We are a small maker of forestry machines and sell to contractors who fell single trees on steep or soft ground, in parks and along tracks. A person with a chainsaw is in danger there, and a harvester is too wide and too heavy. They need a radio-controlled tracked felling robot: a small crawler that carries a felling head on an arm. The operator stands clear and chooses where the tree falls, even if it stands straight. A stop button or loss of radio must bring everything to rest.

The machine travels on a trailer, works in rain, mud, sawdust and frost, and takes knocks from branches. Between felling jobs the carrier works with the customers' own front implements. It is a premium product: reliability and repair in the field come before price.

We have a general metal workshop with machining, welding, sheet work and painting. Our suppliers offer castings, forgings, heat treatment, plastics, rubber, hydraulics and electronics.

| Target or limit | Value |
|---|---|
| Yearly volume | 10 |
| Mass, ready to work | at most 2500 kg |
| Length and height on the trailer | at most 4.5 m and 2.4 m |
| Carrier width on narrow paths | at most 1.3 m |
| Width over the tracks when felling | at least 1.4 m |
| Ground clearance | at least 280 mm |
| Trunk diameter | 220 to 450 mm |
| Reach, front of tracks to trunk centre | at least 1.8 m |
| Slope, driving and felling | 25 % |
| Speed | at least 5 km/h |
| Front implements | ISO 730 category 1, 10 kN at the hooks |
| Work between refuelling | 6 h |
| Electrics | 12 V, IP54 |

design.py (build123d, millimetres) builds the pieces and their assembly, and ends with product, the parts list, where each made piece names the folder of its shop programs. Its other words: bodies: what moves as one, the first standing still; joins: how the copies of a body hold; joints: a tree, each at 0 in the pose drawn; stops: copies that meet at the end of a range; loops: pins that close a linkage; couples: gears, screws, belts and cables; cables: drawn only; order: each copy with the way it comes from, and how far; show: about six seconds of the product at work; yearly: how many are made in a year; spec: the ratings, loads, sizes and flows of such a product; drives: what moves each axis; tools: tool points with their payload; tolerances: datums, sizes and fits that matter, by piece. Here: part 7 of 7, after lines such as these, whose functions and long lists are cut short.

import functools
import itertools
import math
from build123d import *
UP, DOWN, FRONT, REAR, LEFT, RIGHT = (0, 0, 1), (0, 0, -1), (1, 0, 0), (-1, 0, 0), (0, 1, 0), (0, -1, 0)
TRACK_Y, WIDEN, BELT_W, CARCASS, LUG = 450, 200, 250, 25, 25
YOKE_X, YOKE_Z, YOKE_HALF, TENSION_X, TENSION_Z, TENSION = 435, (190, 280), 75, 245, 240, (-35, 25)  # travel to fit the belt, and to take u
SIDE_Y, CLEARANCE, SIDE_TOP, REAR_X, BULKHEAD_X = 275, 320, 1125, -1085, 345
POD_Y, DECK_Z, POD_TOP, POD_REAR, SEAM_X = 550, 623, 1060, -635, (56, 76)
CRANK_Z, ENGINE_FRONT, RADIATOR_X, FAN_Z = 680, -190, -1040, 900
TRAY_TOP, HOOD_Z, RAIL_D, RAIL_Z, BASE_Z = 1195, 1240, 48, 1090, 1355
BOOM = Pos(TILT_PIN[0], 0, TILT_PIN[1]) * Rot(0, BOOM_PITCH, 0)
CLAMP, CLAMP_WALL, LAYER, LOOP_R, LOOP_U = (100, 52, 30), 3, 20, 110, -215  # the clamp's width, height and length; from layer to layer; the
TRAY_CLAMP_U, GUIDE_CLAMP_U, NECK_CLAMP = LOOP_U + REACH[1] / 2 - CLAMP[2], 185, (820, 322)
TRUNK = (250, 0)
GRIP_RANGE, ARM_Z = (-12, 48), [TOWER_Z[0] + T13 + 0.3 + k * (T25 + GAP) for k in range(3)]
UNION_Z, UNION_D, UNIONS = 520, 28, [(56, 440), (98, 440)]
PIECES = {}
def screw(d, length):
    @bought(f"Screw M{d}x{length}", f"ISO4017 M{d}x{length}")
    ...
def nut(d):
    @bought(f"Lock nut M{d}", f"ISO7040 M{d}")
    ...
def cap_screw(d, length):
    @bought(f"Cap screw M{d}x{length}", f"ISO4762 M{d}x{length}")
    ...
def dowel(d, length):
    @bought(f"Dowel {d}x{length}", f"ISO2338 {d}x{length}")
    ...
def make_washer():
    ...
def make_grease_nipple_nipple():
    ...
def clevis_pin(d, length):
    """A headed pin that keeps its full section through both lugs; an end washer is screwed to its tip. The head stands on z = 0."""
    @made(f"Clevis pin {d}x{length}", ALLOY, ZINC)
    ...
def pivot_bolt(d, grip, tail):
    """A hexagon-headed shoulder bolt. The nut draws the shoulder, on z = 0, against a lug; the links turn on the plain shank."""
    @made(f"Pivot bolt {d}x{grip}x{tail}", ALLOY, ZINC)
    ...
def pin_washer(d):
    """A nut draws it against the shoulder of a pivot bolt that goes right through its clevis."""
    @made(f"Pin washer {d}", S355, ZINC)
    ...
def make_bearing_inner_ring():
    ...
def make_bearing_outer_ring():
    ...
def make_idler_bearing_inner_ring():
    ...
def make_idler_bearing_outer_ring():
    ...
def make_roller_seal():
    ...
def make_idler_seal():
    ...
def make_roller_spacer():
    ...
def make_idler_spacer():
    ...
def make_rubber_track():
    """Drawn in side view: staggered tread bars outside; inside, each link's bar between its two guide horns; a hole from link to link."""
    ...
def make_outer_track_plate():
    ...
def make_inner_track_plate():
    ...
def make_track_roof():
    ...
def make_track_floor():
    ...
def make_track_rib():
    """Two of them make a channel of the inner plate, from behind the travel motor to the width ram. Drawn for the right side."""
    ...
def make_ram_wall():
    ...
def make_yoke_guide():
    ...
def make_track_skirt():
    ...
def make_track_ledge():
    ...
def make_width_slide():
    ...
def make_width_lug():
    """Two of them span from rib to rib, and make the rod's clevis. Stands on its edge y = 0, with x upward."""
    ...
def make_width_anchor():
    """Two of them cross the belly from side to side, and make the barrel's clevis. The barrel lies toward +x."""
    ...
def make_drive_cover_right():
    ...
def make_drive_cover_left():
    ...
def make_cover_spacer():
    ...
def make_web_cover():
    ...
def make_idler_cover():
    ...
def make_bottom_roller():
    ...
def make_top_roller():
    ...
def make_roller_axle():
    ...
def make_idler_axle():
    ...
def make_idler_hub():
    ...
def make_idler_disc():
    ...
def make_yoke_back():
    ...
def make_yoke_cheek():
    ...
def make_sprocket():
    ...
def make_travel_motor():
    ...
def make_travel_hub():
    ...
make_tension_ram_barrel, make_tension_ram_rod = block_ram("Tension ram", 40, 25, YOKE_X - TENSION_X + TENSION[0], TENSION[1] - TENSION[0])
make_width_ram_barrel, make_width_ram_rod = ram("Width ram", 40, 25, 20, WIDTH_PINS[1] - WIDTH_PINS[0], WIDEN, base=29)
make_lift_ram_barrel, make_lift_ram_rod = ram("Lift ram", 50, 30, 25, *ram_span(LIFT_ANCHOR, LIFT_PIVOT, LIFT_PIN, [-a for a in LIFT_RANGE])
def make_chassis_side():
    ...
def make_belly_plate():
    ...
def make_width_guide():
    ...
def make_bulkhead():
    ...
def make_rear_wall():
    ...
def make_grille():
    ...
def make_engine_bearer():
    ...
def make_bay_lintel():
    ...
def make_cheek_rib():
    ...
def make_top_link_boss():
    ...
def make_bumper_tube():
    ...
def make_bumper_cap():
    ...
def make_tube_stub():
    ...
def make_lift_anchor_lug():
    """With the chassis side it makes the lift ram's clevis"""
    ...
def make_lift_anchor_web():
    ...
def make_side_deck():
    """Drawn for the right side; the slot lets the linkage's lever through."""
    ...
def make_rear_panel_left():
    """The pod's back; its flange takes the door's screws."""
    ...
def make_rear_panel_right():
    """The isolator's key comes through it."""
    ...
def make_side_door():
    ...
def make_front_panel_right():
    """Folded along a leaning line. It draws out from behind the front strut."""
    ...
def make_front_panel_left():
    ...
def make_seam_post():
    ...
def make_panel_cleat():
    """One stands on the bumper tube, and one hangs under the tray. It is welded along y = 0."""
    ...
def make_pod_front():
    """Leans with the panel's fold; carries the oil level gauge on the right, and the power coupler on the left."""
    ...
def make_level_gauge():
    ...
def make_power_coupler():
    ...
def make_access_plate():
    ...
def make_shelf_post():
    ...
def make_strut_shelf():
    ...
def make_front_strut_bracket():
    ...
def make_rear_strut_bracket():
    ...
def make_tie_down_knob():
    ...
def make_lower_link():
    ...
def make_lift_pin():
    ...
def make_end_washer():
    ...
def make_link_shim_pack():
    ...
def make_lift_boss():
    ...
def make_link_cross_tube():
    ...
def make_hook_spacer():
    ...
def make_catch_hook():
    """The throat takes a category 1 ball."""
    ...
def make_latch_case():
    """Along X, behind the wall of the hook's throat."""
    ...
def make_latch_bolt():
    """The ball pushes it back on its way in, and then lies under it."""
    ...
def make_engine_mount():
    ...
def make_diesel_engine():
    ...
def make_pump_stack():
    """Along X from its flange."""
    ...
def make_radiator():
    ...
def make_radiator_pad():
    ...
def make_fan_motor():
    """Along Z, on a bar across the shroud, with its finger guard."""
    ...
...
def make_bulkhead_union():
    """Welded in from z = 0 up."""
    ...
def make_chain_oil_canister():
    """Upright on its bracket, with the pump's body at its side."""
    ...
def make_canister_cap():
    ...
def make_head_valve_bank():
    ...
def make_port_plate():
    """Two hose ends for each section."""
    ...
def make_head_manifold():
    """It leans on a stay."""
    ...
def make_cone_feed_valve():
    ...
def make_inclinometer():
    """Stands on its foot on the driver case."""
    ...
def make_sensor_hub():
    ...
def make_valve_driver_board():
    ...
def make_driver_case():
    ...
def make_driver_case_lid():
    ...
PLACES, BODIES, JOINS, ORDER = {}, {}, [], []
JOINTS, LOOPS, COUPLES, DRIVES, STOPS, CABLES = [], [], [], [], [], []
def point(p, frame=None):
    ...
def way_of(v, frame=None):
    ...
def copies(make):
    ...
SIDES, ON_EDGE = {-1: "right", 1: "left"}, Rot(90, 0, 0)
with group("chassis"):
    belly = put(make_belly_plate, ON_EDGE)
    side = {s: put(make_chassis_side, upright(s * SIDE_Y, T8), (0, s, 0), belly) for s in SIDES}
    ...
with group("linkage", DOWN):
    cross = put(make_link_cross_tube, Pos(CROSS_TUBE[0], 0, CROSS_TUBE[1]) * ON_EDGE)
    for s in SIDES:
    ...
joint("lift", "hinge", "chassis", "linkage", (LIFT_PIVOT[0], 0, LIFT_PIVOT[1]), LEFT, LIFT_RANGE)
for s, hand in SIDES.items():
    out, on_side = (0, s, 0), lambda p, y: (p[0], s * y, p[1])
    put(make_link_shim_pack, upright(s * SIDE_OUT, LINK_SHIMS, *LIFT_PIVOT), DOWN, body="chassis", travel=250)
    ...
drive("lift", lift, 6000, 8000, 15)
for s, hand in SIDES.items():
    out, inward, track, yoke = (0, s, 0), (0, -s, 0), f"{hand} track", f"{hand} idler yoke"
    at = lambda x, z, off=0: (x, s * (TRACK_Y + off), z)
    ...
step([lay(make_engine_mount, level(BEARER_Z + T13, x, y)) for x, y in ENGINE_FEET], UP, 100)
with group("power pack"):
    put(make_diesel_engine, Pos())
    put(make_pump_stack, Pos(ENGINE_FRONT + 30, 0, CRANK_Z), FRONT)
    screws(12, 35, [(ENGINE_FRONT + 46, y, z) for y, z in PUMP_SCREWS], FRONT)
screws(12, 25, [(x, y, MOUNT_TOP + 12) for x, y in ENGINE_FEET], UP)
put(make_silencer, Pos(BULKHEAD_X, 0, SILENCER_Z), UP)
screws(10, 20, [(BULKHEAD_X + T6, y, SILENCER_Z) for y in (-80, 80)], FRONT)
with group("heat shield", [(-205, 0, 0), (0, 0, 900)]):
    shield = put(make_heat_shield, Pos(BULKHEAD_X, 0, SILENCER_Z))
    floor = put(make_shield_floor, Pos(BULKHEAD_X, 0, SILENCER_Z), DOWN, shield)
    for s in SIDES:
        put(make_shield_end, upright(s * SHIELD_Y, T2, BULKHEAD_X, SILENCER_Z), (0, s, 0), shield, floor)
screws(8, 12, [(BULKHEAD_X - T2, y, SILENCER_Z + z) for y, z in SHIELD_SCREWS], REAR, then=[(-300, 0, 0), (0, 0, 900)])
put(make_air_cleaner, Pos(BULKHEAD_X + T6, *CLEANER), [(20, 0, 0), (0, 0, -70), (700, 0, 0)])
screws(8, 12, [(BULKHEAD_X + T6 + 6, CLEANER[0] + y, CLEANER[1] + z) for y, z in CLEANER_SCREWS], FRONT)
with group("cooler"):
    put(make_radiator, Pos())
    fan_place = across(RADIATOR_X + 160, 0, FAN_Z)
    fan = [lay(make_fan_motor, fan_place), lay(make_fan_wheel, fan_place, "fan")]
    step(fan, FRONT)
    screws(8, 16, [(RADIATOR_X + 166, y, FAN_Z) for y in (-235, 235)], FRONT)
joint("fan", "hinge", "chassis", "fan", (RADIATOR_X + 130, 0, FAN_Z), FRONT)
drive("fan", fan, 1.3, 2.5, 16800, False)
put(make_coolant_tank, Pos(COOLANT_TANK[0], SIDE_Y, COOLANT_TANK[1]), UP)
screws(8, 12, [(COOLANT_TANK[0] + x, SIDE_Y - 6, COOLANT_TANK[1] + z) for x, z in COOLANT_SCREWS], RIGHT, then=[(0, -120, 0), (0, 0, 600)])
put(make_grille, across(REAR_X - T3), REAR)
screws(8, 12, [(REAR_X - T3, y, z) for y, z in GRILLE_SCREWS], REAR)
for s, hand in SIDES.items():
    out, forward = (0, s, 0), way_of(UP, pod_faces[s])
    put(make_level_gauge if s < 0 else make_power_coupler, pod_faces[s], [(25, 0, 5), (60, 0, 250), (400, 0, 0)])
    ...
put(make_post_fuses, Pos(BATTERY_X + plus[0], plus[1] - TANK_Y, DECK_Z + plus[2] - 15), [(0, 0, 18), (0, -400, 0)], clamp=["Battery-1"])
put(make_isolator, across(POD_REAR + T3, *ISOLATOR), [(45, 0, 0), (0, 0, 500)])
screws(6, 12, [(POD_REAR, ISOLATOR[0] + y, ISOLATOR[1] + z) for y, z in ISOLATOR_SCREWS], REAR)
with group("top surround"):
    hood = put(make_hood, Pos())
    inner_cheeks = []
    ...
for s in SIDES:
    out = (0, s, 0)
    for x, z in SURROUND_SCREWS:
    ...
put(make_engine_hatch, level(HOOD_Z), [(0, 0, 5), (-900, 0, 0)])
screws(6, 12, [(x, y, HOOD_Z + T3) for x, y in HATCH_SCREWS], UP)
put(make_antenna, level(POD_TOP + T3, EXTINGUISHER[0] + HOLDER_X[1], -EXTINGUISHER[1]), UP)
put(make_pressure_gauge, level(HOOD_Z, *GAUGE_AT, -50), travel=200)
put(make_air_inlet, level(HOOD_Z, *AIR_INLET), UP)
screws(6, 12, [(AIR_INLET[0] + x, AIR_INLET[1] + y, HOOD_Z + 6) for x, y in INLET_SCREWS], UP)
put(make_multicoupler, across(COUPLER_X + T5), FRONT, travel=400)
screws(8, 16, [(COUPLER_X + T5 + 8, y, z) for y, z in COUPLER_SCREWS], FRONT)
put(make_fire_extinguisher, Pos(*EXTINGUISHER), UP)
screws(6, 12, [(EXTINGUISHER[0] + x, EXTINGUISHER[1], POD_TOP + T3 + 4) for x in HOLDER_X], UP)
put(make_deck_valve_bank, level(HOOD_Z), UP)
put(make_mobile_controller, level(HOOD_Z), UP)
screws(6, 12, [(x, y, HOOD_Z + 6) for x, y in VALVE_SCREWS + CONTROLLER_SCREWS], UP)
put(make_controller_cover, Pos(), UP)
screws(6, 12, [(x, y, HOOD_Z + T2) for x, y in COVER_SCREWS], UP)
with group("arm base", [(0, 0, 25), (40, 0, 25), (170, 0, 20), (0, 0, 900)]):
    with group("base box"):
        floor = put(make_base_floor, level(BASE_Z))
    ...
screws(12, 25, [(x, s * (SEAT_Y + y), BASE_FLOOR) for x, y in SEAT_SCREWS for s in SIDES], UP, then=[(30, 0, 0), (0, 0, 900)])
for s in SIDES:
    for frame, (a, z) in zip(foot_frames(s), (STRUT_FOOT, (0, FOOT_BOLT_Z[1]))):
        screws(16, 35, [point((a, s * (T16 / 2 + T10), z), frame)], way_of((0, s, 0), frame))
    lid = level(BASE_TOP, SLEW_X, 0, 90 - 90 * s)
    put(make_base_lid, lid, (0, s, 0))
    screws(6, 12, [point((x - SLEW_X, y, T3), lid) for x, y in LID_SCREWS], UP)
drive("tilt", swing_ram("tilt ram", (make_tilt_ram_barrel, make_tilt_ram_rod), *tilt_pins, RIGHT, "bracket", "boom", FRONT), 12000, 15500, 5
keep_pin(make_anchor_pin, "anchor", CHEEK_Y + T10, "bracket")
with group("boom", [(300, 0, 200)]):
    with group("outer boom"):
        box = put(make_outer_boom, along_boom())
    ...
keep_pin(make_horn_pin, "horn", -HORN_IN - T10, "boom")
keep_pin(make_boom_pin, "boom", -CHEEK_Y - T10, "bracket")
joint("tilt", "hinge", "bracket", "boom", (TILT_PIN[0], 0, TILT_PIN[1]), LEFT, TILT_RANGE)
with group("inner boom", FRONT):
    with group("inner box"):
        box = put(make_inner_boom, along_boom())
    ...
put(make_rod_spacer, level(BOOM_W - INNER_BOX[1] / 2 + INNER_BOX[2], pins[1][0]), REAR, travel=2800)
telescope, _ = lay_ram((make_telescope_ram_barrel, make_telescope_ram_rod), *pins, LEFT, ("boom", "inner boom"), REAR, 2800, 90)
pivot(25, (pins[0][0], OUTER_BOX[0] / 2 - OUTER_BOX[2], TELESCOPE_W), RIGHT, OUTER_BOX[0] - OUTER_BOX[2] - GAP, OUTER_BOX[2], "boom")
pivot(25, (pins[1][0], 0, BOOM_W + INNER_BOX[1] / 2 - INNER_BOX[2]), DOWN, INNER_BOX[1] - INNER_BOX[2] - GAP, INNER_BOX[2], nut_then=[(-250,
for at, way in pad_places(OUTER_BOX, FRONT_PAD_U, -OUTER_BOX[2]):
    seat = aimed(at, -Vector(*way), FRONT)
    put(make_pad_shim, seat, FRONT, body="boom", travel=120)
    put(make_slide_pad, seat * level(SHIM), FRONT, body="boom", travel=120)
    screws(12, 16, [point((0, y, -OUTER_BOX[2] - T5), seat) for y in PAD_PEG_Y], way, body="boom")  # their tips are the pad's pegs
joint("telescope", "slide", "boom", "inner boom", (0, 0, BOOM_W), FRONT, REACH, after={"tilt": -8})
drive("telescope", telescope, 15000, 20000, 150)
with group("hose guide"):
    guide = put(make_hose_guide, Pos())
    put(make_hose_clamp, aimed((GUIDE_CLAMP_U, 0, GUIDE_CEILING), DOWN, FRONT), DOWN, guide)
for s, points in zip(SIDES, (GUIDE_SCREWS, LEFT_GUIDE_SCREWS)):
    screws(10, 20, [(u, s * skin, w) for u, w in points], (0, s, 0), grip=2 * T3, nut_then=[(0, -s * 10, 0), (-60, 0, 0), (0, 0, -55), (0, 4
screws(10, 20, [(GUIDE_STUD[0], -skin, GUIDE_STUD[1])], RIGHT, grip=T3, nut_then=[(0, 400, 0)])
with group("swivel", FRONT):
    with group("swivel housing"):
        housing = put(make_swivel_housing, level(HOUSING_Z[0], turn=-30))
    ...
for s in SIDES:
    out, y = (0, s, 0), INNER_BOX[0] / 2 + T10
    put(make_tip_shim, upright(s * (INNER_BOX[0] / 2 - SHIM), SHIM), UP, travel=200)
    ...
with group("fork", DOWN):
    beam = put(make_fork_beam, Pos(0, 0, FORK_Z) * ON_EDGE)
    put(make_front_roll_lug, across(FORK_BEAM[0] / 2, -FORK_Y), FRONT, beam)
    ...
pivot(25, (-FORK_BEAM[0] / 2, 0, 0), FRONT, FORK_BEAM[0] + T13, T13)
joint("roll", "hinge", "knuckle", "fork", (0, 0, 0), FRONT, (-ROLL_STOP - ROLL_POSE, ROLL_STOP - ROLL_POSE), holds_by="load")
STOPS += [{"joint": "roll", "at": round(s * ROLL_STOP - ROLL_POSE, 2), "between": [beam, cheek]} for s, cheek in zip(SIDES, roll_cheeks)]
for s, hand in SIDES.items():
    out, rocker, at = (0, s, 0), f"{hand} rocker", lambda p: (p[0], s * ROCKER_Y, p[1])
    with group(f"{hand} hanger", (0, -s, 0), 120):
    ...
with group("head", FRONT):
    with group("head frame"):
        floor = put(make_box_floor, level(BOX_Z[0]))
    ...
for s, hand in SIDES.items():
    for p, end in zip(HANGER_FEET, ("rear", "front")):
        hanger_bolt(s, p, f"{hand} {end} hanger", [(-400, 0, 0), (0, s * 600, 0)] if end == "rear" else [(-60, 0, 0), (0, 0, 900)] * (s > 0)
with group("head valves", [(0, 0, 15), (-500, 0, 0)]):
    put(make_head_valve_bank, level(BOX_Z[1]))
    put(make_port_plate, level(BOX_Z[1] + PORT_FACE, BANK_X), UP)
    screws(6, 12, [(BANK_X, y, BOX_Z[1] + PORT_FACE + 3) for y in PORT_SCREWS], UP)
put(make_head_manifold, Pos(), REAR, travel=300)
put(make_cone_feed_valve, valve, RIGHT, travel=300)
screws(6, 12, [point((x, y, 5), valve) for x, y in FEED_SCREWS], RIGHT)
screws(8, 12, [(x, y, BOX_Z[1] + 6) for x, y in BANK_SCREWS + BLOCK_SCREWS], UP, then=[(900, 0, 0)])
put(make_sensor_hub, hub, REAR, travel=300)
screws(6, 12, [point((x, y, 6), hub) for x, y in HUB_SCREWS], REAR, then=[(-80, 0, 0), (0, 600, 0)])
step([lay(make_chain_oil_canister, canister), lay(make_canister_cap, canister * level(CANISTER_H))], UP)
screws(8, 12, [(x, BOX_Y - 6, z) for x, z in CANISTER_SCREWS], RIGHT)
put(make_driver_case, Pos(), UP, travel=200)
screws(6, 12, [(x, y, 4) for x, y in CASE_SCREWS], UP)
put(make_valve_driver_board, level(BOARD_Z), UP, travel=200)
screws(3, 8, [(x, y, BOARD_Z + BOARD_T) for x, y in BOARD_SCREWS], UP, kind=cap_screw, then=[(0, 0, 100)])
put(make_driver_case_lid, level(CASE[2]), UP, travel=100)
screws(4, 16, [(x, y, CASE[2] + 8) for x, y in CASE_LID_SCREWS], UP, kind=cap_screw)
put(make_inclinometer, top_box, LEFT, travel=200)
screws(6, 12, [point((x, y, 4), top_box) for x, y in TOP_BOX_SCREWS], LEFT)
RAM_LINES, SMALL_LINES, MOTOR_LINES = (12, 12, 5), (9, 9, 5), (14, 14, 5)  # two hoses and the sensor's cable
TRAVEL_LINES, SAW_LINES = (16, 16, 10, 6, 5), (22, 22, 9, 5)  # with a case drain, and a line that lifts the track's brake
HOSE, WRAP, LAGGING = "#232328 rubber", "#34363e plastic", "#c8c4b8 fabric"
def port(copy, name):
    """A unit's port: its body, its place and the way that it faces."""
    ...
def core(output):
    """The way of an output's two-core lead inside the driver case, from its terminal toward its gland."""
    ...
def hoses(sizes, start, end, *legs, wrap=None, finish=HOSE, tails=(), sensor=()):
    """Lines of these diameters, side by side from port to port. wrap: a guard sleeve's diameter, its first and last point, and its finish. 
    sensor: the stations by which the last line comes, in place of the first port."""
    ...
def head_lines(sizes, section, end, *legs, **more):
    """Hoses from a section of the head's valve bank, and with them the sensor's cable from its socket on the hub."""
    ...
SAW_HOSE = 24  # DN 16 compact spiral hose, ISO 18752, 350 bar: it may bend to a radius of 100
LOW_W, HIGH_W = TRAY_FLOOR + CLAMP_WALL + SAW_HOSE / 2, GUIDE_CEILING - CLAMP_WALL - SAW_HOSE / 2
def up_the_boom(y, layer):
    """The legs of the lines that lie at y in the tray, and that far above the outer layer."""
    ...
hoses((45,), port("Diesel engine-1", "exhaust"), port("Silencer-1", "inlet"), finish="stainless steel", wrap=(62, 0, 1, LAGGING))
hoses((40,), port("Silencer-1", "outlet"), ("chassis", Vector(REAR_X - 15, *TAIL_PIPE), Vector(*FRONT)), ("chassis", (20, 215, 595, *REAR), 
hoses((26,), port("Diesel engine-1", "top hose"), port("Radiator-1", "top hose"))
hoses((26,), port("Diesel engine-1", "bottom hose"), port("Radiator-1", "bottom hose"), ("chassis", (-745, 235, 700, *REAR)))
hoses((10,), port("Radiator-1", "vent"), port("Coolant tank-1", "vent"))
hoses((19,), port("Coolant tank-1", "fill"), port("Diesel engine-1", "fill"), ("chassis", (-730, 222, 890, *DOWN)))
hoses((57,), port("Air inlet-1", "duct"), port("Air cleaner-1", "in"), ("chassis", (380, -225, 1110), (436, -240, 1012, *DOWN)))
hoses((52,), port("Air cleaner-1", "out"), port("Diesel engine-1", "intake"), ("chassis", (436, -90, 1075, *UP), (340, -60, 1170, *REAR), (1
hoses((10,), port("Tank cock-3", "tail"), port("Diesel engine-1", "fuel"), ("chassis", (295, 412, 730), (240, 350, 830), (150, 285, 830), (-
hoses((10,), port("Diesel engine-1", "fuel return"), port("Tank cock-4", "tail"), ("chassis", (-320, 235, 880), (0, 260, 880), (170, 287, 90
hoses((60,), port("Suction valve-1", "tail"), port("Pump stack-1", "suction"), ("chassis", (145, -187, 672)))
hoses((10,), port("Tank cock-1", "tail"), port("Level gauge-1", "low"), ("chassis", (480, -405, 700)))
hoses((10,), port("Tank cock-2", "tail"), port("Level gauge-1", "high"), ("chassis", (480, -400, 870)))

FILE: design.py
for s, hand in SIDES.items():
    hoses(TRAVEL_LINES, port("Pump stack-1", hand), port(f"Travel motor-{1 + (s > 0)}", "lines"),
          ("chassis", (s * 60 - 10, s * 125, 560), (-260, s * 152, 460, *REAR), (-390, s * 152, 448), (-470, s * 70, 395), (-560, s * 35, 372, *REAR), (-624, s * 110, 365, 0, s, 0)))
hoses((16,), port("Pump stack-1", "gear"), port("Multicoupler-1", "inlet"), ("chassis", (BULKHEAD_X, -200, CRANK_Z, *FRONT), (430, -200, 780), (440, -190, 1020), (510, -165, 1110)))
hoses((19,), port("Multicoupler-1", "return"), port("Radiator-1", "oil in"), ("chassis", (350, -110, 1165), (-300, -230, 1120), (-680, -248, 1050)))
hoses((38,), port("Radiator-1", "oil out"), port("Return filter-1", "in"), ("chassis", (-580, -185, 735, 1, 0.1, 0.1), (-448, -215, 850, 0.2, -0.6, 0.8)))
hoses((19,), port("Pump stack-1", "drain"), port("Return filter-1", "drain"), ("chassis", (-120, -200, 850), (-380, -235, 980), (-490, -250, 950)))
hoses((15, 8), port("Power coupler-1", "feed"), port("Pump stack-1", "signal"), ("chassis", (450, 380, 830), (250, 292, 825), (150, 278, 803), (60, 230, 790)))

# Linkage, track width and track tension
for s, hand in SIDES.items():
    n, opening = 1 + (s > 0), s * 185
    hoses(RAM_LINES, port("Deck valve bank-1", "lift"), port(f"Lift ram barrel-{n}", "top"), ("chassis", (60, s * 90, 1390), (40, opening, HOOD_Z, *DOWN), (30, s * 240, 1060), (90, s * 280, 985), (200, s * 288, 950), (290, s * 322, 870)))
    hoses(SMALL_LINES, port("Deck valve bank-1", "width"), port(f"Width ram barrel-{n}", "top"), ("chassis", (80, s * 100, 1370), (10, opening, HOOD_Z, *DOWN), (0, s * 15, 1050), (-5, -110, 840), (-5 - 70 * (s < 0), -110 - 55 * (s < 0), 570)))
    hoses(SMALL_LINES, port("Deck valve bank-1", "tension"), port(f"Tension ram barrel-{n}", "top"),
          ("chassis", (110, s * 110, 1370), (70, opening, HOOD_Z, *DOWN), (55, s * 30, 1050), (40, -125, 820), (110, -130, 590), (40, s * 40, 490), (-110, s * 190, 500), (-90, s * 295, 500)),
          (f"{hand} track", (100, s * 305, 500), (190, 305, 330) if s > 0 else (285, -308, 410), (TENSION_X + 40, s * 362, 315, 0, s, 0)))

# From the front couplers over the deck to the slew ram, the deck valves and the arm manifold
hoses((14,), port("Multicoupler-1", "lower 1"), port("Slew ram barrel-1", "top"),
      ("chassis", (890, -260, 1120), (730, -330, 1220), (520, -420, 1260), (260, -490, 1190), (-220, -510, 1130), (-340, -370, 1360), (-240, 210, 1450)))
hoses((14,), port("Multicoupler-1", "lower 2"), port("Slew ram barrel-1", "end"),
      ("chassis", (920, -240, 1110), (740, -310, 1220), (520, -400, 1270), (290, -490, 1220), (-220, -510, 1160), (-330, -360, 1370), (-200, 430, 1440)))
hoses((16,), port("Multicoupler-1", "upper 1"), port("Deck valve bank-1", "inlet"), ("chassis", (880, -150, 1210), (768, -129, 1291), (390, -110, 1290), (50, -150, 1310), (-160, -160, 1300)))
hoses((16,), port("Multicoupler-1", "upper 2"), port("Deck valve bank-1", "return"), ("chassis", (870, -100, 1210), (750, -80, 1310), (380, -80, 1310), (-140, -175, 1320)))
hoses((14,), port("Multicoupler-1", "upper 3"), port("Arm manifold-1", "in"), ("chassis", (840, -50, 1240), (690, -40, 1280), (250, -100, 1250), (100, -120, 1280), (30, -180, 1480)))
hoses((14,), port("Multicoupler-1", "lower 3"), port("Arm manifold-1", "return"), ("chassis", (840, -30, 1200), (630, -20, 1270), (250, -40, 1310)))
hoses((14,), port("Multicoupler-1", "upper 4"), port("Power coupler-1", "in"), ("chassis", (810, 50, 1110), (710, 140, 1050)))
hoses((14,), port("Multicoupler-1", "lower 4"), port("Power coupler-1", "in"), ("chassis", (810, 65, 1060), (700, 140, 1020)))
hoses((5,), port("Arm manifold-1", "in"), port("Pressure gauge-1", "line"), ("chassis", (-50, -160, 1450), (10, -150, 1340)))

# Tilt and telescope
hoses(RAM_LINES, port("Deck valve bank-1", "tilt"), port("Tilt ram barrel-1", "end"), ("chassis", (60, 60, 1420, 0.6, 0, 1)), ("bracket", (-120, 62, 1520, *REAR)))
hoses(RAM_LINES, port("Deck valve bank-1", "telescope"), port("Telescope ram barrel-1", "end"),
      ("chassis", (-20, -70, 1380), (-60, -220, 1420), (-180, -280, 1497), (-400, -280, 1492, *REAR)),
      ("bracket", (-410, -140, 1545, 1, 0, 0.5), (-215, -135, 1592, *FRONT), (-40, -135, 1592, *FRONT), (120, -140, 1595), (250, -140, 1700)),
      ("boom", (-50, -90, 130), (-295, -75, 80), (-1520, -75, 75), (-1585, -72, 78), (-1607, -26, 87), (-1570, 10, 90)))

# Every line to the head goes up the boom. The saws' pressure and return come through the hood;
# the lines from the power coupler hang in loops before the carrier
ARCH = [[(1040, y + 52, 300, 1, -0.2, -0.06), (1230, y - 20, 262, 1, -0.5, -0.35), (1390, y - 110, 160, 0.8, -0.4, -0.9)] for y in (0, SAW_HOSE + 1)]
hoses((SAW_HOSE,), port("Pump stack-1", "power"), port("Head valve bank-1", "power"),
      ("chassis", (440, 25, 800, 0, 0.3, 1), (435, 130, 1050), (320, 180, 1165), (160, 195, HOOD_Z)), *up_the_boom(-31, 0),
      ("inner boom", *ARCH[0]), ("fork", (-215, -110, 550), (-265, -110, 390)), ("head", (-360, -145, 210, 0, -0.1, -1)))
hoses((SAW_HOSE,), port("Radiator-1", "oil in"), port("Head valve bank-1", "power"),
      ("chassis", (-640, -190, 1130), (-380, -20, 1170), (-50, 150, 1055, 1, 0.3, 0), (70, 195, 1170, 0, 0.2, 1), (-50, 220, 1285, -1, 0.1, 0)), *up_the_boom(-6, 0),
      ("inner boom", *ARCH[1]), ("fork", (-200, -82, 550), (-265, -80, 390)), ("head", (-360, -118, 210, 0, -0.2, -1)))
hoses((16, 16), port("Power coupler-1", "out"), port("Head manifold-1", "supply"),
      ("chassis", (950, 330, 900), (1130, 230, 900), (1120, 230, 1060), (800, 330, 1230), (480, 370, 1310), (220, 335, 1335), (10, 262, 1312)), *up_the_boom(23, 0),
      ("inner boom", (1240, 45, 268, 1, -0.55, -0.3), (1410, -60, 175)), ("fork", (-220, -55, 550), (-300, -80, 400)), ("head", (-420, -190, 290), (-385, -270, 235)))
hoses((15, 8), port("Power coupler-1", "lower"), port("Head valve bank-1", "drain"),
      ("chassis", (1000, 280, 770), (1090, 215, 600), (1150, 180, 530, 1, -0.6, 0), (1205, 150, 610), (1170, 180, 900), (830, 280, 1230), (460, 335, 1330), (200, 280, 1345)), *up_the_boom(-32, LAYER),
      ("inner boom", (1040, 62, 272, 1, -0.2, 0), (1230, -5, 238, 1, -0.7, -0.3), (1400, -75, 145)), ("fork", (-215, -25, 545), (-265, -30, 390)), ("head", (-370, -40, 210), (-320, -60, 75)))
hoses((13,), port("Mobile controller-1", "head"), port("Valve driver board-1", "supply"), ("chassis", (180, 170, 1300)), *up_the_boom(-14, LAYER),
      ("inner boom", (1250, 62, 265, 1, -0.4, -0.25), (1425, -30, 175)), ("fork", (-190, -10, 540), (-160, 140, 380)), ("head", (-60, 270, 250), (30, 380, 270), (75, 473, 330, 0.2, 1, 0.3), (230, 530, 500), (262, 505, 590), (185, 494, 622, *REAR)))
hoses((5,), port("Mobile controller-1", "head"), port("Sensor hub-1", "trunk"), ("chassis", (180, 160, 1310)), *up_the_boom(-5, LAYER),
      ("inner boom", (1250, 72, 265, 1, -0.4, -0.25), (1425, -20, 175)), ("fork", (-195, 0, 540), (-200, 160, 360)), ("head", (-290, 350, 150), (-305, 410, 20)))
hoses((11, 11), port("Arm manifold-1", "gripper"), port("Head manifold-1", "in"), ("chassis", (0, -40, 1385), (5, 150, 1375), (-70, 232, 1325)), *up_the_boom(9, LAYER),
      ("inner boom", (975, 160, 225), (1020, 140, 100), (1012, 30, 60, *RIGHT), (1016, -70, 55), (1080, -170, -30)),
      ("fork", (-435, -250, 420)), ("head", (-440, -285, 150), (-385, -290, 45, 1, 0, -0.3)))
hoses(SMALL_LINES, port("Deck valve bank-1", "swivel"), port("Swivel ram barrel-1", "end"), ("chassis", (50, 110, 1395), (-20, 235, 1350)), *up_the_boom(32, LAYER),
      ("inner boom", (1000, 190, 285), (1150, 400, 240), (1290, 440, 185)))
for y in (-22, 0, 22):  # the fabric sleeve round the rolling loop
    (_, *low), (_, *high) = up_the_boom(y, 9)[2:]
    hoses((44,), ("boom", Vector(*point((TRAY_CLAMP_U - 20, y, LOW_W + 9), BOOM)), Vector(*way_of(REAR, BOOM))), ("inner boom", Vector(*point(high[2][:3], BOOM)), Vector(*way_of(REAR, BOOM))), ("boom", *low[-3:]), ("inner boom", *high[:2]), finish=WRAP)
for one, other in zip(*ARCH):  # steel bands tie the saws' hoses
    at, way = (Vector(*point(one[:3], BOOM)) + Vector(*point(other[:3], BOOM))) / 2, Vector(*way_of(one[3:], BOOM))
    hoses((2 * SAW_HOSE + 3,), ("inner boom", at - way * 6, way), ("inner boom", at + way * 6, -way), finish="stainless steel")

# On the head
hoses((16, 16), port("Head manifold-1", "out"), port("Head valve bank-1", "inlet"), ("head", (-215, -165, 185, 1, 0.5, 0)))
hoses((11,), port("Head manifold-1", "low"), port("Head valve bank-1", "signal"), ("head", (-270, -240, 60), (-200, -232, 66)))
head_lines(MOTOR_LINES, "cone spin", port("Cone motor-1", "lines"),
      ("head", (-170, -230, 275), (-195, -380, 170), (-200, -490, 50), (-200, -620, -140)),
      ("cone carrier", (-235, -700, -260), (-330, -715, -310), (-440, -700, -330), (-502, -665, -319), (-503, -618, -295)),
      wrap=(42, 4, 7, WRAP))
head_lines(SMALL_LINES, "cone feed", port("Cone feed valve-1", "in"), ("head", (-250, -150, 270), (-345, -330, 130), (-250, -405, -20), (-190, -412, -115), (-110, -408, -140, *FRONT)))
hoses(SMALL_LINES, port("Cone feed valve-1", "out"), port("Cone ram barrel-1", "top"), ("head", (-62, -445, -135, -0.6, -0.8, -0.2), (-85, -520, -142, 0.3, -1, 0), (-25, -570, -145, *FRONT), (18, -568, -150, 1, 0.05, -0.15)))  # its loop follows the ram's swing
head_lines(SMALL_LINES, "grip", port("Gripper ram barrel-1", "top"), ("head", (-280, -10, 230)))
head_lines(SAW_LINES, "felling chain", port("Saw motor-1", "back"), ("head", (-290, 30, 270), (-410, -10, 60), (-390, -90, -110)))
head_lines(SMALL_LINES, "felling feed", port("Saw ram barrel-1", "top"), ("head", (-310, 90, 230), (-430, 200, -170)))
head_lines(SMALL_LINES, "notch fold", port("Fold actuator-1", "end"), ("head", (-100, 170, 260), (-30, 400, 215), (-20, 440, 70), (-25, 490, -100)))
head_lines(SMALL_LINES, "notch tilt", port("Notch ram barrel-1", "top"), ("head", (-100, 210, 265), (-5, 400, 215), (50, 430, 70)))
head_lines(SMALL_LINES, "notch feed", port("Saw ram barrel-2", "top"),
      ("head", (-90, 280, 270), (20, 400, 235), (60, 420, 170), (130, 360, 157, 1, -0.2, 0), (315, 358, 157, *FRONT)), ("notch carrier", (340, 340, -100), (370, 380, -270)))
for k, (x, y) in enumerate(UNIONS):
    hoses((22,), port("Head valve bank-1", "notch chain"), port(f"Bulkhead union-{k + 1}", "low"), ("head", (-70, 265, 270 - 25 * k), (x / 4 - 24, 370, 290 - 25 * k)))
    hoses((22,), port(f"Bulkhead union-{k + 1}", "high"), port("Saw motor-2", ("front", "back")[k]),
          ("head", (190, 430 + 22 * k, 735), (330, 460 + 22 * k, 720), (440, 510 + 22 * k, 550)), ("notch carrier", (410 - 50 * k, 690, 290), (490, 650, 110) if k == 0 else (385, 640, -110, 0, -1, -0.6)), wrap=(62, 1, 3, WRAP) if k else None)
head_lines((9, 5), "notch chain", port("Saw motor-2", "front"),
      ("head", (-70, 265, 300), (-5, 370, 330), (65, 400, 480), (75, 405, 620), (190, 440, 755), (335, 470, 738), (455, 520, 560)), ("notch carrier", (425, 705, 290), (505, 660, 115)))
hoses((6,), port("Chain oil canister-1", "oil"), port("Oil nipple-1", "tail"), ("head", (-30, 452, 480), (-70, 452, 380), (-250, 380, 90), (-380, 100, -130), (-370, -80, -200)), ("felling arm", (-250, -110, -262)))
hoses((6,), port("Chain oil canister-1", "oil"), port("Oil nipple-2", "tail"),
      ("head", (-15, 400, 495), (60, 395, 610), (190, 455, 750), (330, 485, 730), (440, 535, 560)), ("notch carrier", (370, 780, 300), (290, 620, 60)), ("notch arm", (340, 445, 70)))

# Wiring of the head
hoses((3,) * 8, port("Valve driver board-1", "rams"), port("Head valve bank-1", "rams"),
      ("head", (20, 494, 505, *DOWN), (-40, 470, 270), (-100, 400, 130), (-160, 360, 100)), tails=[core(k) for k in range(8)])
hoses((3,) * 8, port("Valve driver board-1", "saws"), port("Head valve bank-1", "saws"),
      ("head", (-20, 532, 510, *DOWN), (-40, 510, 400), (-80, 400, 140), (-160, 360, 120)), tails=[core(k) for k in range(9, 17)])
hoses((5,), port("Valve driver board-1", "oil"), port("Chain oil canister-1", "plug"), ("head", (-172, 494, 628, *REAR), (-195, 460, 670), (-150, 422, 680)), tails=[core(8)])
hoses((7,), port("Valve driver board-1", "sensors"), port("Sensor hub-1", "board"), ("head", (-172, 494, 622, *REAR), (-215, 490, 480), (-250, 470, 180), (-300, 445, 30)))
hoses((5,), port("Sensor hub-1", "inclinometer"), port("Inclinometer-1", "plug"), ("head", (-310, 420, 40), (-255, 480, 200), (-200, 520, 500), (-150, 590, 715), (-30, 610, 746)))
hoses((5,), port("Sensor hub-1", "pressure"), port("Head manifold-1", "sensor"), ("head", (-305, 410, 40), (-230, 260, 270), (-200, -100, 300), (-205, -240, 275)))

# Wiring of the carrier
hoses((12,), port("Post fuses-1", "starter"), port("Diesel engine-1", "starter"), ("chassis", (-460, -310, 875), (-520, -262, 770), (-570, -215, 690)), finish="#8c1c1c rubber", wrap=(18, 1, 3, WRAP))
hoses((12,), port("Battery-1", "minus"), port("Isolator-1", "battery"), ("chassis", (-595, -425, 875)))
hoses((12,), port("Isolator-1", "earth"), port("Earth stud-1", "isolator"), ("chassis", (-575, -480, 855), (-548, -390, 835, *LEFT), (-548, -300, 815), (-560, -262, 740)), wrap=(18, 1, 4, WRAP))
hoses((12,), port("Earth stud-1", "engine"), port("Diesel engine-1", "earth"), ("chassis", (-695, -235, 672)))
over_flywheel = [(-370, -245, 890), (-270, -170, 900), (-235, 30, 880), (-270, 190, 850), (-420, 300, 850)]  # both cores lie in one conduit
hoses((10,), port("Post fuses-1", "box"), port("Power box-1", "battery"), ("chassis", (-450, -335, 868), *over_flywheel), finish="#8c1c1c rubber", wrap=(32, 2, 6, WRAP))
hoses((10,), port("Earth stud-1", "box"), port("Power box-1", "battery"), ("chassis", (-510, -258, 700), (-440, -258, 840), *((x, y, z - 10) for x, y, z in over_flywheel)))
hoses((14,), port("Power box-1", "engine"), port("Diesel engine-1", "loom"))
hoses((10,), port("Power box-1", "fan"), port("Fan motor-1", "plug"), ("chassis", (-570, 280, 890), (-780, 170, 1030)))
hoses((7,), port("Power box-1", "left stop"), port("Stop button-2", "gland"), ("chassis", (-580, 290, 840), (-700, 270, 800)))
hoses((7,), port("Power box-1", "right stop"), port("Stop button-1", "gland"), ("chassis", (-570, 280, 950), (-800, 10, 1060), (-720, -280, 800)))
hoses((5,), port("Power box-1", "antenna"), port("Antenna-1", "lead"), ("chassis", (-420, 350, POD_TOP, *UP), (-250, 330, 1085), (50, 400, 1075)))
hoses((16,), port("Power box-1", "controller"), port("Mobile controller-1", "supply"), ("chassis", (-420, 290, 960), (-250, 230, 1100), (170, 215, HOOD_Z)))
hoses((9,), port("Mobile controller-1", "pumps"), port("Pump stack-1", "controls"), ("chassis", (190, 160, 1230), (50, 0, 1120), (55, -120, 880)))
hoses((9,), port("Mobile controller-1", "couplers"), port("Multicoupler-1", "coils"), ("chassis", (190, 150, 1210), (345, 70, 1160)))
hoses((11,), port("Mobile controller-1", "valves"), port("Deck valve bank-1", "coils"))
hoses((5,), port("Mobile controller-1", "arm"), port("Arm manifold-1", "coil"), ("chassis", (100, -105, 1305)))
hoses((5,), port("Mobile controller-1", "arm"), port("Slew ram barrel-1", "top"), ("chassis", (-300, 380, 1360)))


if __name__ == "__main__":
    assembly = Compound(children=[
        *copies(make_belly_plate),  # Belly plate
        *copies(make_chassis_side),  # Chassis side
        *copies(make_width_anchor),  # Width anchor
        *copies(make_width_guide),  # Width guide
        *copies(make_bulkhead),  # Bulkhead
        *copies(make_rear_wall),  # Rear wall
        *copies(make_bay_lintel),  # Bay lintel
        *copies(make_earth_stud),  # Earth stud
        *copies(make_engine_bearer),  # Engine bearer
        *copies(make_cheek_rib),  # Cheek rib

        *copies(make_top_link_boss),  # Top link boss
        *copies(make_lift_boss),  # Lift boss
        *copies(make_side_deck),  # Side deck
        *copies(make_bumper_tube),  # Bumper tube
        *copies(make_bumper_cap),  # Bumper cap
        *copies(make_tube_stub),  # Tube stub
        *copies(make_lift_anchor_web),  # Lift anchor web
        *copies(make_lift_anchor_lug),  # Lift anchor lug
        *copies(make_shelf_post),  # Shelf post
        *copies(make_strut_shelf),  # Strut shelf
        *copies(make_front_strut_bracket),  # Front strut bracket
        *copies(make_rear_strut_bracket),  # Rear strut bracket
        *copies(make_tie_down_knob),  # Tie-down knob
        *copies(make_rear_panel_right),  # Rear panel right
        *copies(make_seam_post),  # Seam post
        *copies(make_pod_front),  # Pod front
        *copies(make_panel_cleat),  # Panel cleat
        *copies(make_rear_panel_left),  # Rear panel left
        *copies(make_link_cross_tube),  # Link cross tube
        *copies(make_lower_link),  # Lower link
        *copies(make_lift_pin),  # Lift pin
        *copies(make_hook_spacer),  # Hook spacer
        *copies(make_catch_hook),  # Catch hook
        *copies(make_latch_case),  # Latch case
        *copies(make_latch_bolt),  # Latch bolt
        *copies(make_link_shim_pack),  # Link shim pack
        *copies(pivot_bolt(25, 72, 39)),  # Pivot bolt 25x72x39
        *copies(pin_washer(25)),  # Pin washer 25
        *copies(nut(20)),  # Lock nut M20
        *copies(make_lift_ram_barrel),  # Lift ram barrel
        *copies(make_lift_ram_rod),  # Lift ram rod
        *copies(clevis_pin(25, 100)),  # Clevis pin 25x100
        *copies(make_end_washer),  # End washer
        *copies(screw(12, 20)),  # Screw M12x20
        *copies(make_inner_track_plate),  # Inner track plate
        *copies(make_width_slide),  # Width slide
        *copies(make_track_rib),  # Track rib
        *copies(make_width_lug),  # Width lug
        *copies(make_yoke_guide),  # Yoke guide
        *copies(make_track_roof),  # Track roof
        *copies(make_ram_wall),  # Ram wall
        *copies(make_track_floor),  # Track floor
        *copies(make_outer_track_plate),  # Outer track plate
        *copies(make_track_skirt),  # Track skirt
        *copies(make_track_ledge),  # Track ledge
        *copies(make_tension_ram_barrel),  # Tension ram barrel
        *copies(make_tension_ram_rod),  # Tension ram rod
        *copies(screw(16, 35)),  # Screw M16x35
        *copies(make_yoke_back),  # Yoke back
        *copies(make_yoke_cheek),  # Yoke cheek
        *copies(screw(12, 35)),  # Screw M12x35
        *copies(make_idler_hub),  # Idler hub
        *copies(make_idler_disc),  # Idler disc
        *copies(make_idler_axle),  # Idler axle
        *copies(make_idler_bearing_inner_ring),  # Idler bearing inner ring
        *copies(make_idler_bearing_outer_ring),  # Idler bearing outer ring
        *copies(make_idler_seal),  # Idler seal
        *copies(make_idler_spacer),  # Idler spacer
        *copies(screw(12, 25)),  # Screw M12x25
        *copies(make_bottom_roller),  # Bottom roller
        *copies(make_roller_axle),  # Roller axle
        *copies(make_bearing_inner_ring),  # Bearing inner ring
        *copies(make_bearing_outer_ring),  # Bearing outer ring
        *copies(make_roller_seal),  # Roller seal
        *copies(make_roller_spacer),  # Roller spacer
        *copies(make_top_roller),  # Top roller
        *copies(make_washer),  # Washer M12
        *copies(screw(12, 30)),  # Screw M12x30
        *copies(screw(16, 20)),  # Screw M16x20
        *copies(make_travel_motor),  # Travel motor
        *copies(make_travel_hub),  # Travel hub
        *copies(make_sprocket),  # Sprocket
        *copies(screw(10, 40)),  # Screw M10x40
        *copies(make_rubber_track),  # Rubber track
        *copies(make_cover_spacer),  # Cover spacer
        *copies(make_drive_cover_right),  # Drive cover right
        *copies(screw(8, 25)),  # Screw M8x25
        *copies(make_web_cover),  # Web cover
        *copies(make_idler_cover),  # Idler cover
        *copies(screw(8, 12)),  # Screw M8x12
        *copies(make_width_ram_barrel),  # Width ram barrel
        *copies(make_width_ram_rod),  # Width ram rod
        *copies(clevis_pin(20, 55)),  # Clevis pin 20x55
        *copies(make_drive_cover_left),  # Drive cover left
        *copies(make_engine_mount),  # Engine mount
        *copies(make_diesel_engine),  # Diesel engine
        *copies(make_pump_stack),  # Pump stack
        *copies(make_silencer),  # Silencer
        *copies(screw(10, 20)),  # Screw M10x20
        *copies(make_heat_shield),  # Heat shield
        *copies(make_shield_floor),  # Shield floor
        *copies(make_shield_end),  # Shield end
        *copies(make_air_cleaner),  # Air cleaner
        *copies(make_radiator),  # Radiator
        *copies(make_fan_motor),  # Fan motor
        *copies(make_fan_wheel),  # Fan wheel
        *copies(screw(8, 16)),  # Screw M8x16
        *copies(make_coolant_tank),  # Coolant tank
        *copies(make_grille),  # Grille
        *copies(make_level_gauge),  # Level gauge
        *copies(make_radiator_pad),  # Radiator pad
        *copies(screw(10, 30)),  # Screw M10x30
        *copies(make_tank_floor),  # Tank floor
        *copies(make_tank_wall),  # Tank wall
        *copies(make_oil_tank_shell),  # Oil tank shell
        *copies(make_tank_baffle),  # Tank baffle
        *copies(make_oil_tank_end),  # Oil tank end
        *copies(make_tank_front),  # Tank front
        *copies(make_tank_socket),  # Tank socket
        *copies(make_filler_neck),  # Filler neck
        *copies(make_tank_pad),  # Tank pad
        *copies(make_return_filter),  # Return filter
        *copies(make_tank_cock),  # Tank cock
        *copies(make_suction_valve),  # Suction valve
        *copies(make_filler_cap),  # Filler cap
        *copies(make_battery),  # Battery
        *copies(make_stop_button),  # Stop button
        *copies(screw(6, 12)),  # Screw M6x12
        *copies(make_power_coupler),  # Power coupler
        *copies(make_tank_shell),  # Tank shell
        *copies(make_tank_end),  # Tank end
        *copies(make_power_box),  # Power box
        *copies(make_post_fuses),  # Post fuses
        *copies(make_isolator),  # Isolator
        *copies(make_hood),  # Hood
        *copies(make_hood_side),  # Hood side
        *copies(make_tray_floor),  # Tray floor
        *copies(make_hood_rail),  # Hood rail
        *copies(make_hood_rail_cap),  # Hood rail cap
        *copies(make_base_seat),  # Base seat
        *copies(make_horn_cap),  # Horn cap
        *copies(make_horn_cheek),  # Horn cheek
        *copies(make_tray_wall_right),  # Tray wall right
        *copies(make_tray_rail),  # Tray rail
        *copies(make_tray_rail_cap),  # Tray rail cap
        *copies(make_tray_wall_left),  # Tray wall left
        *copies(make_coupler_plate),  # Coupler plate
        *copies(make_funnel_back),  # Funnel back
        *copies(make_air_funnel),  # Air funnel
        *copies(make_surround_shim),  # Surround shim
        *copies(make_side_door),  # Side door
        *copies(make_access_plate),  # Access plate
        *copies(make_front_panel_right),  # Front panel right
        *copies(make_front_panel_left),  # Front panel left
        *copies(make_engine_hatch),  # Engine hatch
        *copies(make_antenna),  # Antenna
        *copies(make_pressure_gauge),  # Pressure gauge
        *copies(make_air_inlet),  # Air inlet
        *copies(make_multicoupler),  # Multicoupler
        *copies(make_fire_extinguisher),  # Fire extinguisher
        *copies(make_deck_valve_bank),  # Deck valve bank
        *copies(make_mobile_controller),  # Mobile controller
        *copies(make_controller_cover),  # Controller cover
        *copies(make_base_floor),  # Base floor
        *copies(make_base_wall),  # Base wall
        *copies(make_lid_tab),  # Lid tab
        *copies(make_base_end),  # Base end
        *copies(make_front_strut_right),  # Front strut right
        *copies(make_rear_strut),  # Rear strut
        *copies(make_strut_gusset),  # Strut gusset
        *copies(make_strut_cap),  # Strut cap
        *copies(make_strut_lug),  # Strut lug
        *copies(make_front_strut_left),  # Front strut left
        *copies(make_slew_anchor_lug),  # Slew anchor lug
        *copies(make_arm_manifold),  # Arm manifold
        *copies(cap_screw(8, 50)),  # Cap screw M8x50
        *copies(make_slewing_ring_outer),  # Slewing ring outer
        *copies(make_slewing_ring_inner),  # Slewing ring inner
        *copies(make_slew_lever),  # Slew lever
        *copies(make_slew_drum),  # Slew drum
        *copies(make_slew_lever_lug),  # Slew lever lug
        *copies(make_turntable),  # Turntable
        *copies(make_bracket_cheek),  # Bracket cheek
        *copies(make_bracket_web),  # Bracket web
        *copies(make_hose_hook),  # Hose hook
        *copies(make_pin_ring),  # Pin ring
        *copies(make_ram_pin_boss),  # Ram pin boss
        *copies(make_slew_ram_barrel),  # Slew ram barrel
        *copies(make_slew_ram_rod),  # Slew ram rod
        *copies(clevis_pin(25, 60)),  # Clevis pin 25x60
        *copies(screw(16, 45)),  # Screw M16x45
        *copies(make_base_lid),  # Base lid
        *copies(make_tilt_ram_barrel),  # Tilt ram barrel
        *copies(make_tilt_ram_rod),  # Tilt ram rod
        *copies(make_anchor_pin),  # Anchor pin
        *copies(make_pin_keeper),  # Pin keeper
        *copies(screw(12, 16)),  # Screw M12x16
        *copies(make_outer_boom),  # Outer boom
        *copies(make_boom_collar),  # Boom collar
        *copies(make_hose_duct),  # Hose duct
        *copies(make_hose_tray),  # Hose tray
        *copies(make_hose_clamp),  # Hose clamp
        *copies(make_lifting_eye),  # Lifting eye
        *copies(make_boom_saddle),  # Boom saddle
        *copies(make_boom_boss),  # Boom boss
        *copies(make_boom_horn),  # Boom horn
        *copies(make_horn_roof),  # Horn roof
        *copies(make_grease_nipple_nipple),  # Grease nipple
        *copies(make_boom_bush),  # Boom bush
        *copies(nut(10)),  # Lock nut M10
        *copies(make_horn_pin),  # Horn pin
        *copies(make_boom_pin),  # Boom pin
        *copies(make_inner_boom),  # Inner boom
        *copies(make_tip_cheek),  # Tip cheek
        *copies(make_neck_side),  # Neck side
        *copies(make_left_neck_side),  # Left neck side
        *copies(make_neck_top),  # Neck top
        *copies(dowel(12, 12)),  # Dowel 12x12
        *copies(make_pad_shim),  # Pad shim
        *copies(make_slide_pad),  # Slide pad
        *copies(make_rod_spacer),  # Rod spacer
        *copies(make_telescope_ram_barrel),  # Telescope ram barrel
        *copies(make_telescope_ram_rod),  # Telescope ram rod
        *copies(pivot_bolt(25, 106, 31)),  # Pivot bolt 25x106x31
        *copies(pivot_bolt(25, 115, 32)),  # Pivot bolt 25x115x32
        *copies(make_hose_guide),  # Hose guide
        *copies(make_swivel_housing),  # Swivel housing
        *copies(make_swivel_floor),  # Swivel floor
        *copies(make_swivel_tongue),  # Swivel tongue
        *copies(make_swivel_cheek),  # Swivel cheek
        *copies(make_outrigger),  # Outrigger
        *copies(make_outrigger_gusset),  # Outrigger gusset
        *copies(make_outrigger_web),  # Outrigger web
        *copies(make_outrigger_cap),  # Outrigger cap
        *copies(make_kingpin_bush),  # Kingpin bush
        *copies(make_kingpin),  # Kingpin
        *copies(make_roll_cheek),  # Roll cheek
        *copies(make_roll_tube),  # Roll tube
        *copies(make_swivel_lever),  # Swivel lever
        *copies(dowel(10, 20)),  # Dowel 10x20
        *copies(make_swivel_ram_barrel),  # Swivel ram barrel
        *copies(make_swivel_ram_rod),  # Swivel ram rod
        *copies(pivot_bolt(20, 71, 28)),  # Pivot bolt 20x71x28
        *copies(pin_washer(20)),  # Pin washer 20
        *copies(nut(16)),  # Lock nut M16
        *copies(pivot_bolt(20, 43, 28)),  # Pivot bolt 20x43x28
        *copies(make_tip_shim),  # Tip shim
        *copies(make_tip_plate),  # Tip plate
        *copies(make_tip_strap),  # Tip strap
        *copies(make_tip_washer),  # Tip washer
        *copies(make_fork_beam),  # Fork beam
        *copies(make_front_roll_lug),  # Front roll lug
        *copies(make_rear_roll_lug),  # Rear roll lug
        *copies(make_arm_stay),  # Arm stay
        *copies(make_beam_cap),  # Beam cap
        *copies(make_fork_arm),  # Fork arm
        *copies(make_arm_cap),  # Arm cap
        *copies(make_fork_gusset),  # Fork gusset
        *copies(make_fork_spacer),  # Fork spacer
        *copies(make_stop_peg),  # Stop peg
        *copies(pivot_bolt(25, 93, 39)),  # Pivot bolt 25x93x39
        *copies(make_rocker),  # Rocker
        *copies(make_inner_hanger_plate),  # Inner hanger plate
        *copies(make_hanger_web),  # Hanger web
        *copies(make_outer_hanger_plate),  # Outer hanger plate
        *copies(pivot_bolt(20, 26, 30)),  # Pivot bolt 20x26x30
        *copies(pivot_bolt(20, 73, 38)),  # Pivot bolt 20x73x38
        *copies(make_box_floor),  # Box floor
        *copies(make_cross_box),  # Cross box
        *copies(make_front_wall),  # Front wall
        *copies(make_box_end),  # Box end
        *copies(make_saw_bracket),  # Saw bracket
        *copies(make_front_saw_bracket),  # Front saw bracket
        *copies(make_tower_side),  # Tower side
        *copies(make_lower_tower_plate),  # Lower tower plate
        *copies(make_upper_tower_plate),  # Upper tower plate
        *copies(make_tower_gusset),  # Tower gusset
        *copies(make_tower_flange),  # Tower flange
        *copies(make_crank_boss),  # Crank boss
        *copies(make_near_box_lid),  # Near box lid
        *copies(make_near_box_wall),  # Near box wall
        *copies(make_near_box_floor),  # Near box floor
        *copies(make_guard_post),  # Guard post
        *copies(make_guard_tube),  # Guard tube
        *copies(make_guard_cap),  # Guard cap
        *copies(make_hanger_rail),  # Hanger rail
        *copies(make_rail_gusset),  # Rail gusset
        *copies(make_guide_post),  # Guide post
        *copies(make_anchor_doubler),  # Anchor doubler
        *copies(make_far_box_plate),  # Far box plate
        *copies(make_far_box_wall),  # Far box wall
        *copies(make_far_guard_tube),  # Far guard tube
        *copies(make_actuator_shelf),  # Actuator shelf
        *copies(make_drive_shield),  # Drive shield
        *copies(make_mast),  # Mast
        *copies(make_housing_tube),  # Housing tube
        *copies(make_housing_back),  # Housing back
        *copies(make_housing_wall),  # Housing wall
        *copies(make_union_bracket),  # Union bracket
        *copies(make_bulkhead_union),  # Bulkhead union
        *copies(make_gripper_ram_barrel),  # Gripper ram barrel
        *copies(make_gripper_ram_rod),  # Gripper ram rod
        *copies(make_gripper_yoke),  # Gripper yoke
        *copies(screw(12, 100)),  # Screw M12x100
        *copies(make_yoke_pad),  # Yoke pad
        *copies(make_rear_gripper_arm),  # Rear gripper arm
        *copies(make_short_rear_post),  # Short rear post
        *copies(make_arm_hub),  # Arm hub
        *copies(make_front_gripper_arm),  # Front gripper arm
        *copies(make_front_post),  # Front post
        *copies(make_front_stay),  # Front stay
        *copies(make_gripper_face),  # Gripper face
        *copies(make_grip_stud),  # Grip stud
        *copies(pivot_bolt(25, 101, 39)),  # Pivot bolt 25x101x39
        *copies(make_drive_rod),  # Drive rod
        *copies(make_rod_bush),  # Rod bush
        *copies(make_yoke_pin),  # Yoke pin
        *copies(make_crank),  # Crank
        *copies(make_right_crank),  # Right crank
        *copies(make_drive_pin),  # Drive pin
        *copies(make_crank_tail),  # Crank tail
        *copies(cap_screw(20, 70)),  # Cap screw M20x70
        *copies(make_link_race),  # Link race
        *copies(make_gripper_link),  # Gripper link
        *copies(make_link_bush),  # Link bush
        *copies(make_post_cap),  # Post cap
        *copies(make_hanger_foot),  # Hanger foot
        *copies(make_long_rear_post),  # Long rear post
        *copies(make_felling_mount),  # Felling mount
        *copies(make_anchor_web),  # Anchor web
        *copies(make_anchor_lug),  # Anchor lug
        *copies(make_thrust_washer),  # Thrust washer
        *copies(make_felling_swing_arm),  # Felling swing arm
        *copies(make_tension_block),  # Tension block
        *copies(screw(8, 30)),  # Screw M8x30
        *copies(make_saw_sleeve),  # Saw sleeve
        *copies(screw(8, 35)),  # Screw M8x35
        *copies(make_saw_motor),  # Saw motor
        *copies(make_saw_shaft),  # Saw shaft
        *copies(make_saw_sprocket),  # Saw sprocket
        *copies(make_saw_ram_barrel),  # Saw ram barrel
        *copies(make_saw_ram_rod),  # Saw ram rod
        *copies(clevis_pin(20, 88)),  # Clevis pin 20x88
        *copies(make_bar_seat),  # Bar seat
        *copies(make_oil_nipple),  # Oil nipple
        *copies(make_felling_bar),  # Felling bar
        *copies(make_felling_nose_sprocket),  # Felling nose sprocket
        *copies(make_bar_clamp),  # Bar clamp
        *copies(make_felling_chain),  # Felling chain
        *copies(make_chain_guard),  # Chain guard
        *copies(make_guard_rim),  # Guard rim
        *copies(make_chain_catcher),  # Chain catcher
        *copies(screw(12, 50)),  # Screw M12x50
        *copies(make_main_cone_link),  # Main cone link
        *copies(make_link_boss),  # Link boss
        *copies(make_eye_post),  # Eye post
        *copies(clevis_pin(25, 121)),  # Clevis pin 25x121
        *copies(make_carrier_plate),  # Carrier plate
        *copies(make_carrier_face),  # Carrier face
        *copies(make_carrier_side),  # Carrier side
        *copies(make_cone_motor),  # Cone motor
        *copies(make_cone_shaft),  # Cone shaft
        *copies(make_felling_cone),  # Felling cone
        *copies(pivot_bolt(25, 27, 36)),  # Pivot bolt 25x27x36
        *copies(make_guide_link),  # Guide link
        *copies(make_cone_ram_barrel),  # Cone ram barrel
        *copies(make_cone_ram_rod),  # Cone ram rod
        *copies(pivot_bolt(25, 85, 39)),  # Pivot bolt 25x85x39
        *copies(make_fold_actuator),  # Fold actuator
        *copies(make_fold_flange),  # Fold flange
        *copies(make_fold_plate),  # Fold plate
        *copies(make_hinge_web),  # Hinge web
        *copies(make_hinge_knuckle),  # Hinge knuckle
        *copies(make_tilt_arm),  # Tilt arm
        *copies(make_tilt_anchor),  # Tilt anchor
        *copies(make_notch_mount),  # Notch mount
        *copies(make_hinge_lug),  # Hinge lug
        *copies(make_tilt_lug),  # Tilt lug
        *copies(make_notch_swing_arm),  # Notch swing arm
        *copies(make_saw_bar),  # Saw bar
        *copies(make_nose_sprocket),  # Nose sprocket
        *copies(make_saw_chain),  # Saw chain
        *copies(make_notch_ram_barrel),  # Notch ram barrel
        *copies(make_notch_ram_rod),  # Notch ram rod
        *copies(pivot_bolt(16, 40, 23)),  # Pivot bolt 16x40x23
        *copies(nut(12)),  # Lock nut M12
        *copies(make_head_valve_bank),  # Head valve bank
        *copies(make_port_plate),  # Port plate
        *copies(make_head_manifold),  # Head manifold
        *copies(make_cone_feed_valve),  # Cone feed valve
        *copies(make_sensor_hub),  # Sensor hub
        *copies(make_chain_oil_canister),  # Chain oil canister
        *copies(make_canister_cap),  # Canister cap
        *copies(make_driver_case),  # Driver case
        *copies(make_valve_driver_board),  # Valve driver board
        *copies(cap_screw(3, 8)),  # Cap screw M3x8
        *copies(make_driver_case_lid),  # Driver case lid
        *copies(cap_screw(4, 16)),  # Cap screw M4x16
        *copies(make_inclinometer),  # Inclinometer
    ])

# It drives up and widens its tracks, reaches for the tree and grips it, cuts the notch, makes the felling cut and screws the cone in.
# The head hangs plumb in its fork, and the trunk levels it as the grippers close.
AT_REST = dict.fromkeys(("lift", "slew", "tilt", "telescope", "swivel", "roll", "hang", "swing", "grip", "notch fold", "notch tilt", "notch feed", "felling feed", "cone feed"), 0)
MOVES = [
    ({"right sprocket": 180, "left sprocket": 180, "right width": WIDEN, "left width": WIDEN, "tilt": -8, "roll": 2}, 0.75),
    ({"telescope": 750}, 0.5),
    ({"slew": 25, "swivel": -38, "roll": -13, "notch feed": 57, "notch fold": 2}, 0.75),
    ({"tilt": -1, "roll": -10, "hang": -7, "grip": 12, "notch fold": 90}, 0.75),
    ({"notch feed": -5, "notch tilt": -8, "notch chain": 360}, 0.5),
    ({"notch feed": 57, "notch tilt": 35, "notch chain": 540}, 0.33),
    ({"notch feed": -5, "notch chain": 900}, 0.42),
    ({"notch feed": 57, "notch tilt": 0, "felling feed": 82, "felling chain": 720}, 0.67),
    ({"cone feed": 100, "cone spin": 720, "notch fold": 5}, 0.67),
]
POSES = list(itertools.accumulate((move for move, _ in MOVES), lambda pose, move: pose | move, initial=AT_REST))  # what a move doesn't name stays where it is
SHOW = [{"move": pose, "seconds": seconds} for pose, (_, seconds) in zip(POSES[1:], MOVES)]

product = {
    "name": "Tracked felling robot",
    "yearly": 10,
    "pieces": {make.title: PIECES[make.title] for make in PLACES},
    "bodies": BODIES,
    "joins": JOINS,
    "joints": JOINTS,
    "stops": STOPS,
    "loops": LOOPS,
    "couples": COUPLES,
    "drives": DRIVES,
    "tools": [{"on": "Front wall-1", "at": point((*TRUNK, ARM_Z[1]), HEAD), "payload_kg": 0}],  # it only fells, and never carries the tree
    # Rails. 12 V main: 70 Ah battery and 90 A alternator. Both leads are fused on the plus post: 300 A and 25 mm2 to the starter, 100 A and 16 mm2 to the power box.
    #   Minus goes through the isolator to the earth stud on the chassis, and from there to the engine (25 mm2) and the power box (16 mm2).
    #   12 V valves: power box, through the 2-channel stop relay, 40 A: 25 A to the mobile controller, which passes 15 A on to the head.
    #   3.3 V, 50 mA: the valve driver board's own regulator.
    # The radio's antenna stands on the left tray, with a coaxial lead to the receiver in the power box.
    # Stop buttons (2 NC each) and radio: a 4-core cable each to the stop relay; it cuts the valve rail, so that pumps centre and brakes close, and stops the engine.
    # Engine: loom from the power box to its control unit, starter relay and sensors. Fan: 6 mm2 pair and speed lead from the power box, 33 A.
    # The controller's 32 outputs: 12 deck coils, 8 coupler coils, 4 travel pump coils, brake release, power pump and arm enable.
    # Travel motors and their brakes: closed circuits of two pumps and a brake release valve, whose 1.5 A coils hang on the controller's "pumps" loom.
    # Saws: the power pump feeds one at a time. Its 30 kW limiter gives them their full speed when they run free, and their rated torque at 5700 rpm.
    # Slew ram: front couplers, section 1. Lift, width, tension, tilt, telescope and swivel rams: deck valve bank. Both by 1.5 A outputs of the controller,
    #   looms "couplers" and "valves"; the arm's enable coil and the slew sensor by "arm".
    # Gripper, felling feed, cone feed, notch fold, tilt and feed, cone motor and both saw motors: head valve bank, by the board's 1.5 A outputs,
    #   looms "rams" and "saws". Chain oil pump (2 A): the board's "oil" lead.
    # Position and speed sensors: CAN, by the 5 mm cable that runs with each pair of hoses. On the head, those nine, the inclinometer and the pressure sensor
    #   plug into the sensor hub; one lead joins it to the board's CAN terminal, which feeds it 12 V (1.1 A fuse, 0.5 A used), and the trunk goes up the boom to the controller.
    #   On the carrier they plug in beside their valve sections and pumps, and the looms "valves" and "pumps" carry the CAN pair.
    "cables": CABLES,
    "order": ORDER,
    "show": SHOW,
    "tolerances": {"together": [["Kingpin", "Swivel lever"]]},
    "spec": {"grams": 2195000, "volts": 12, "ip": 54},
}
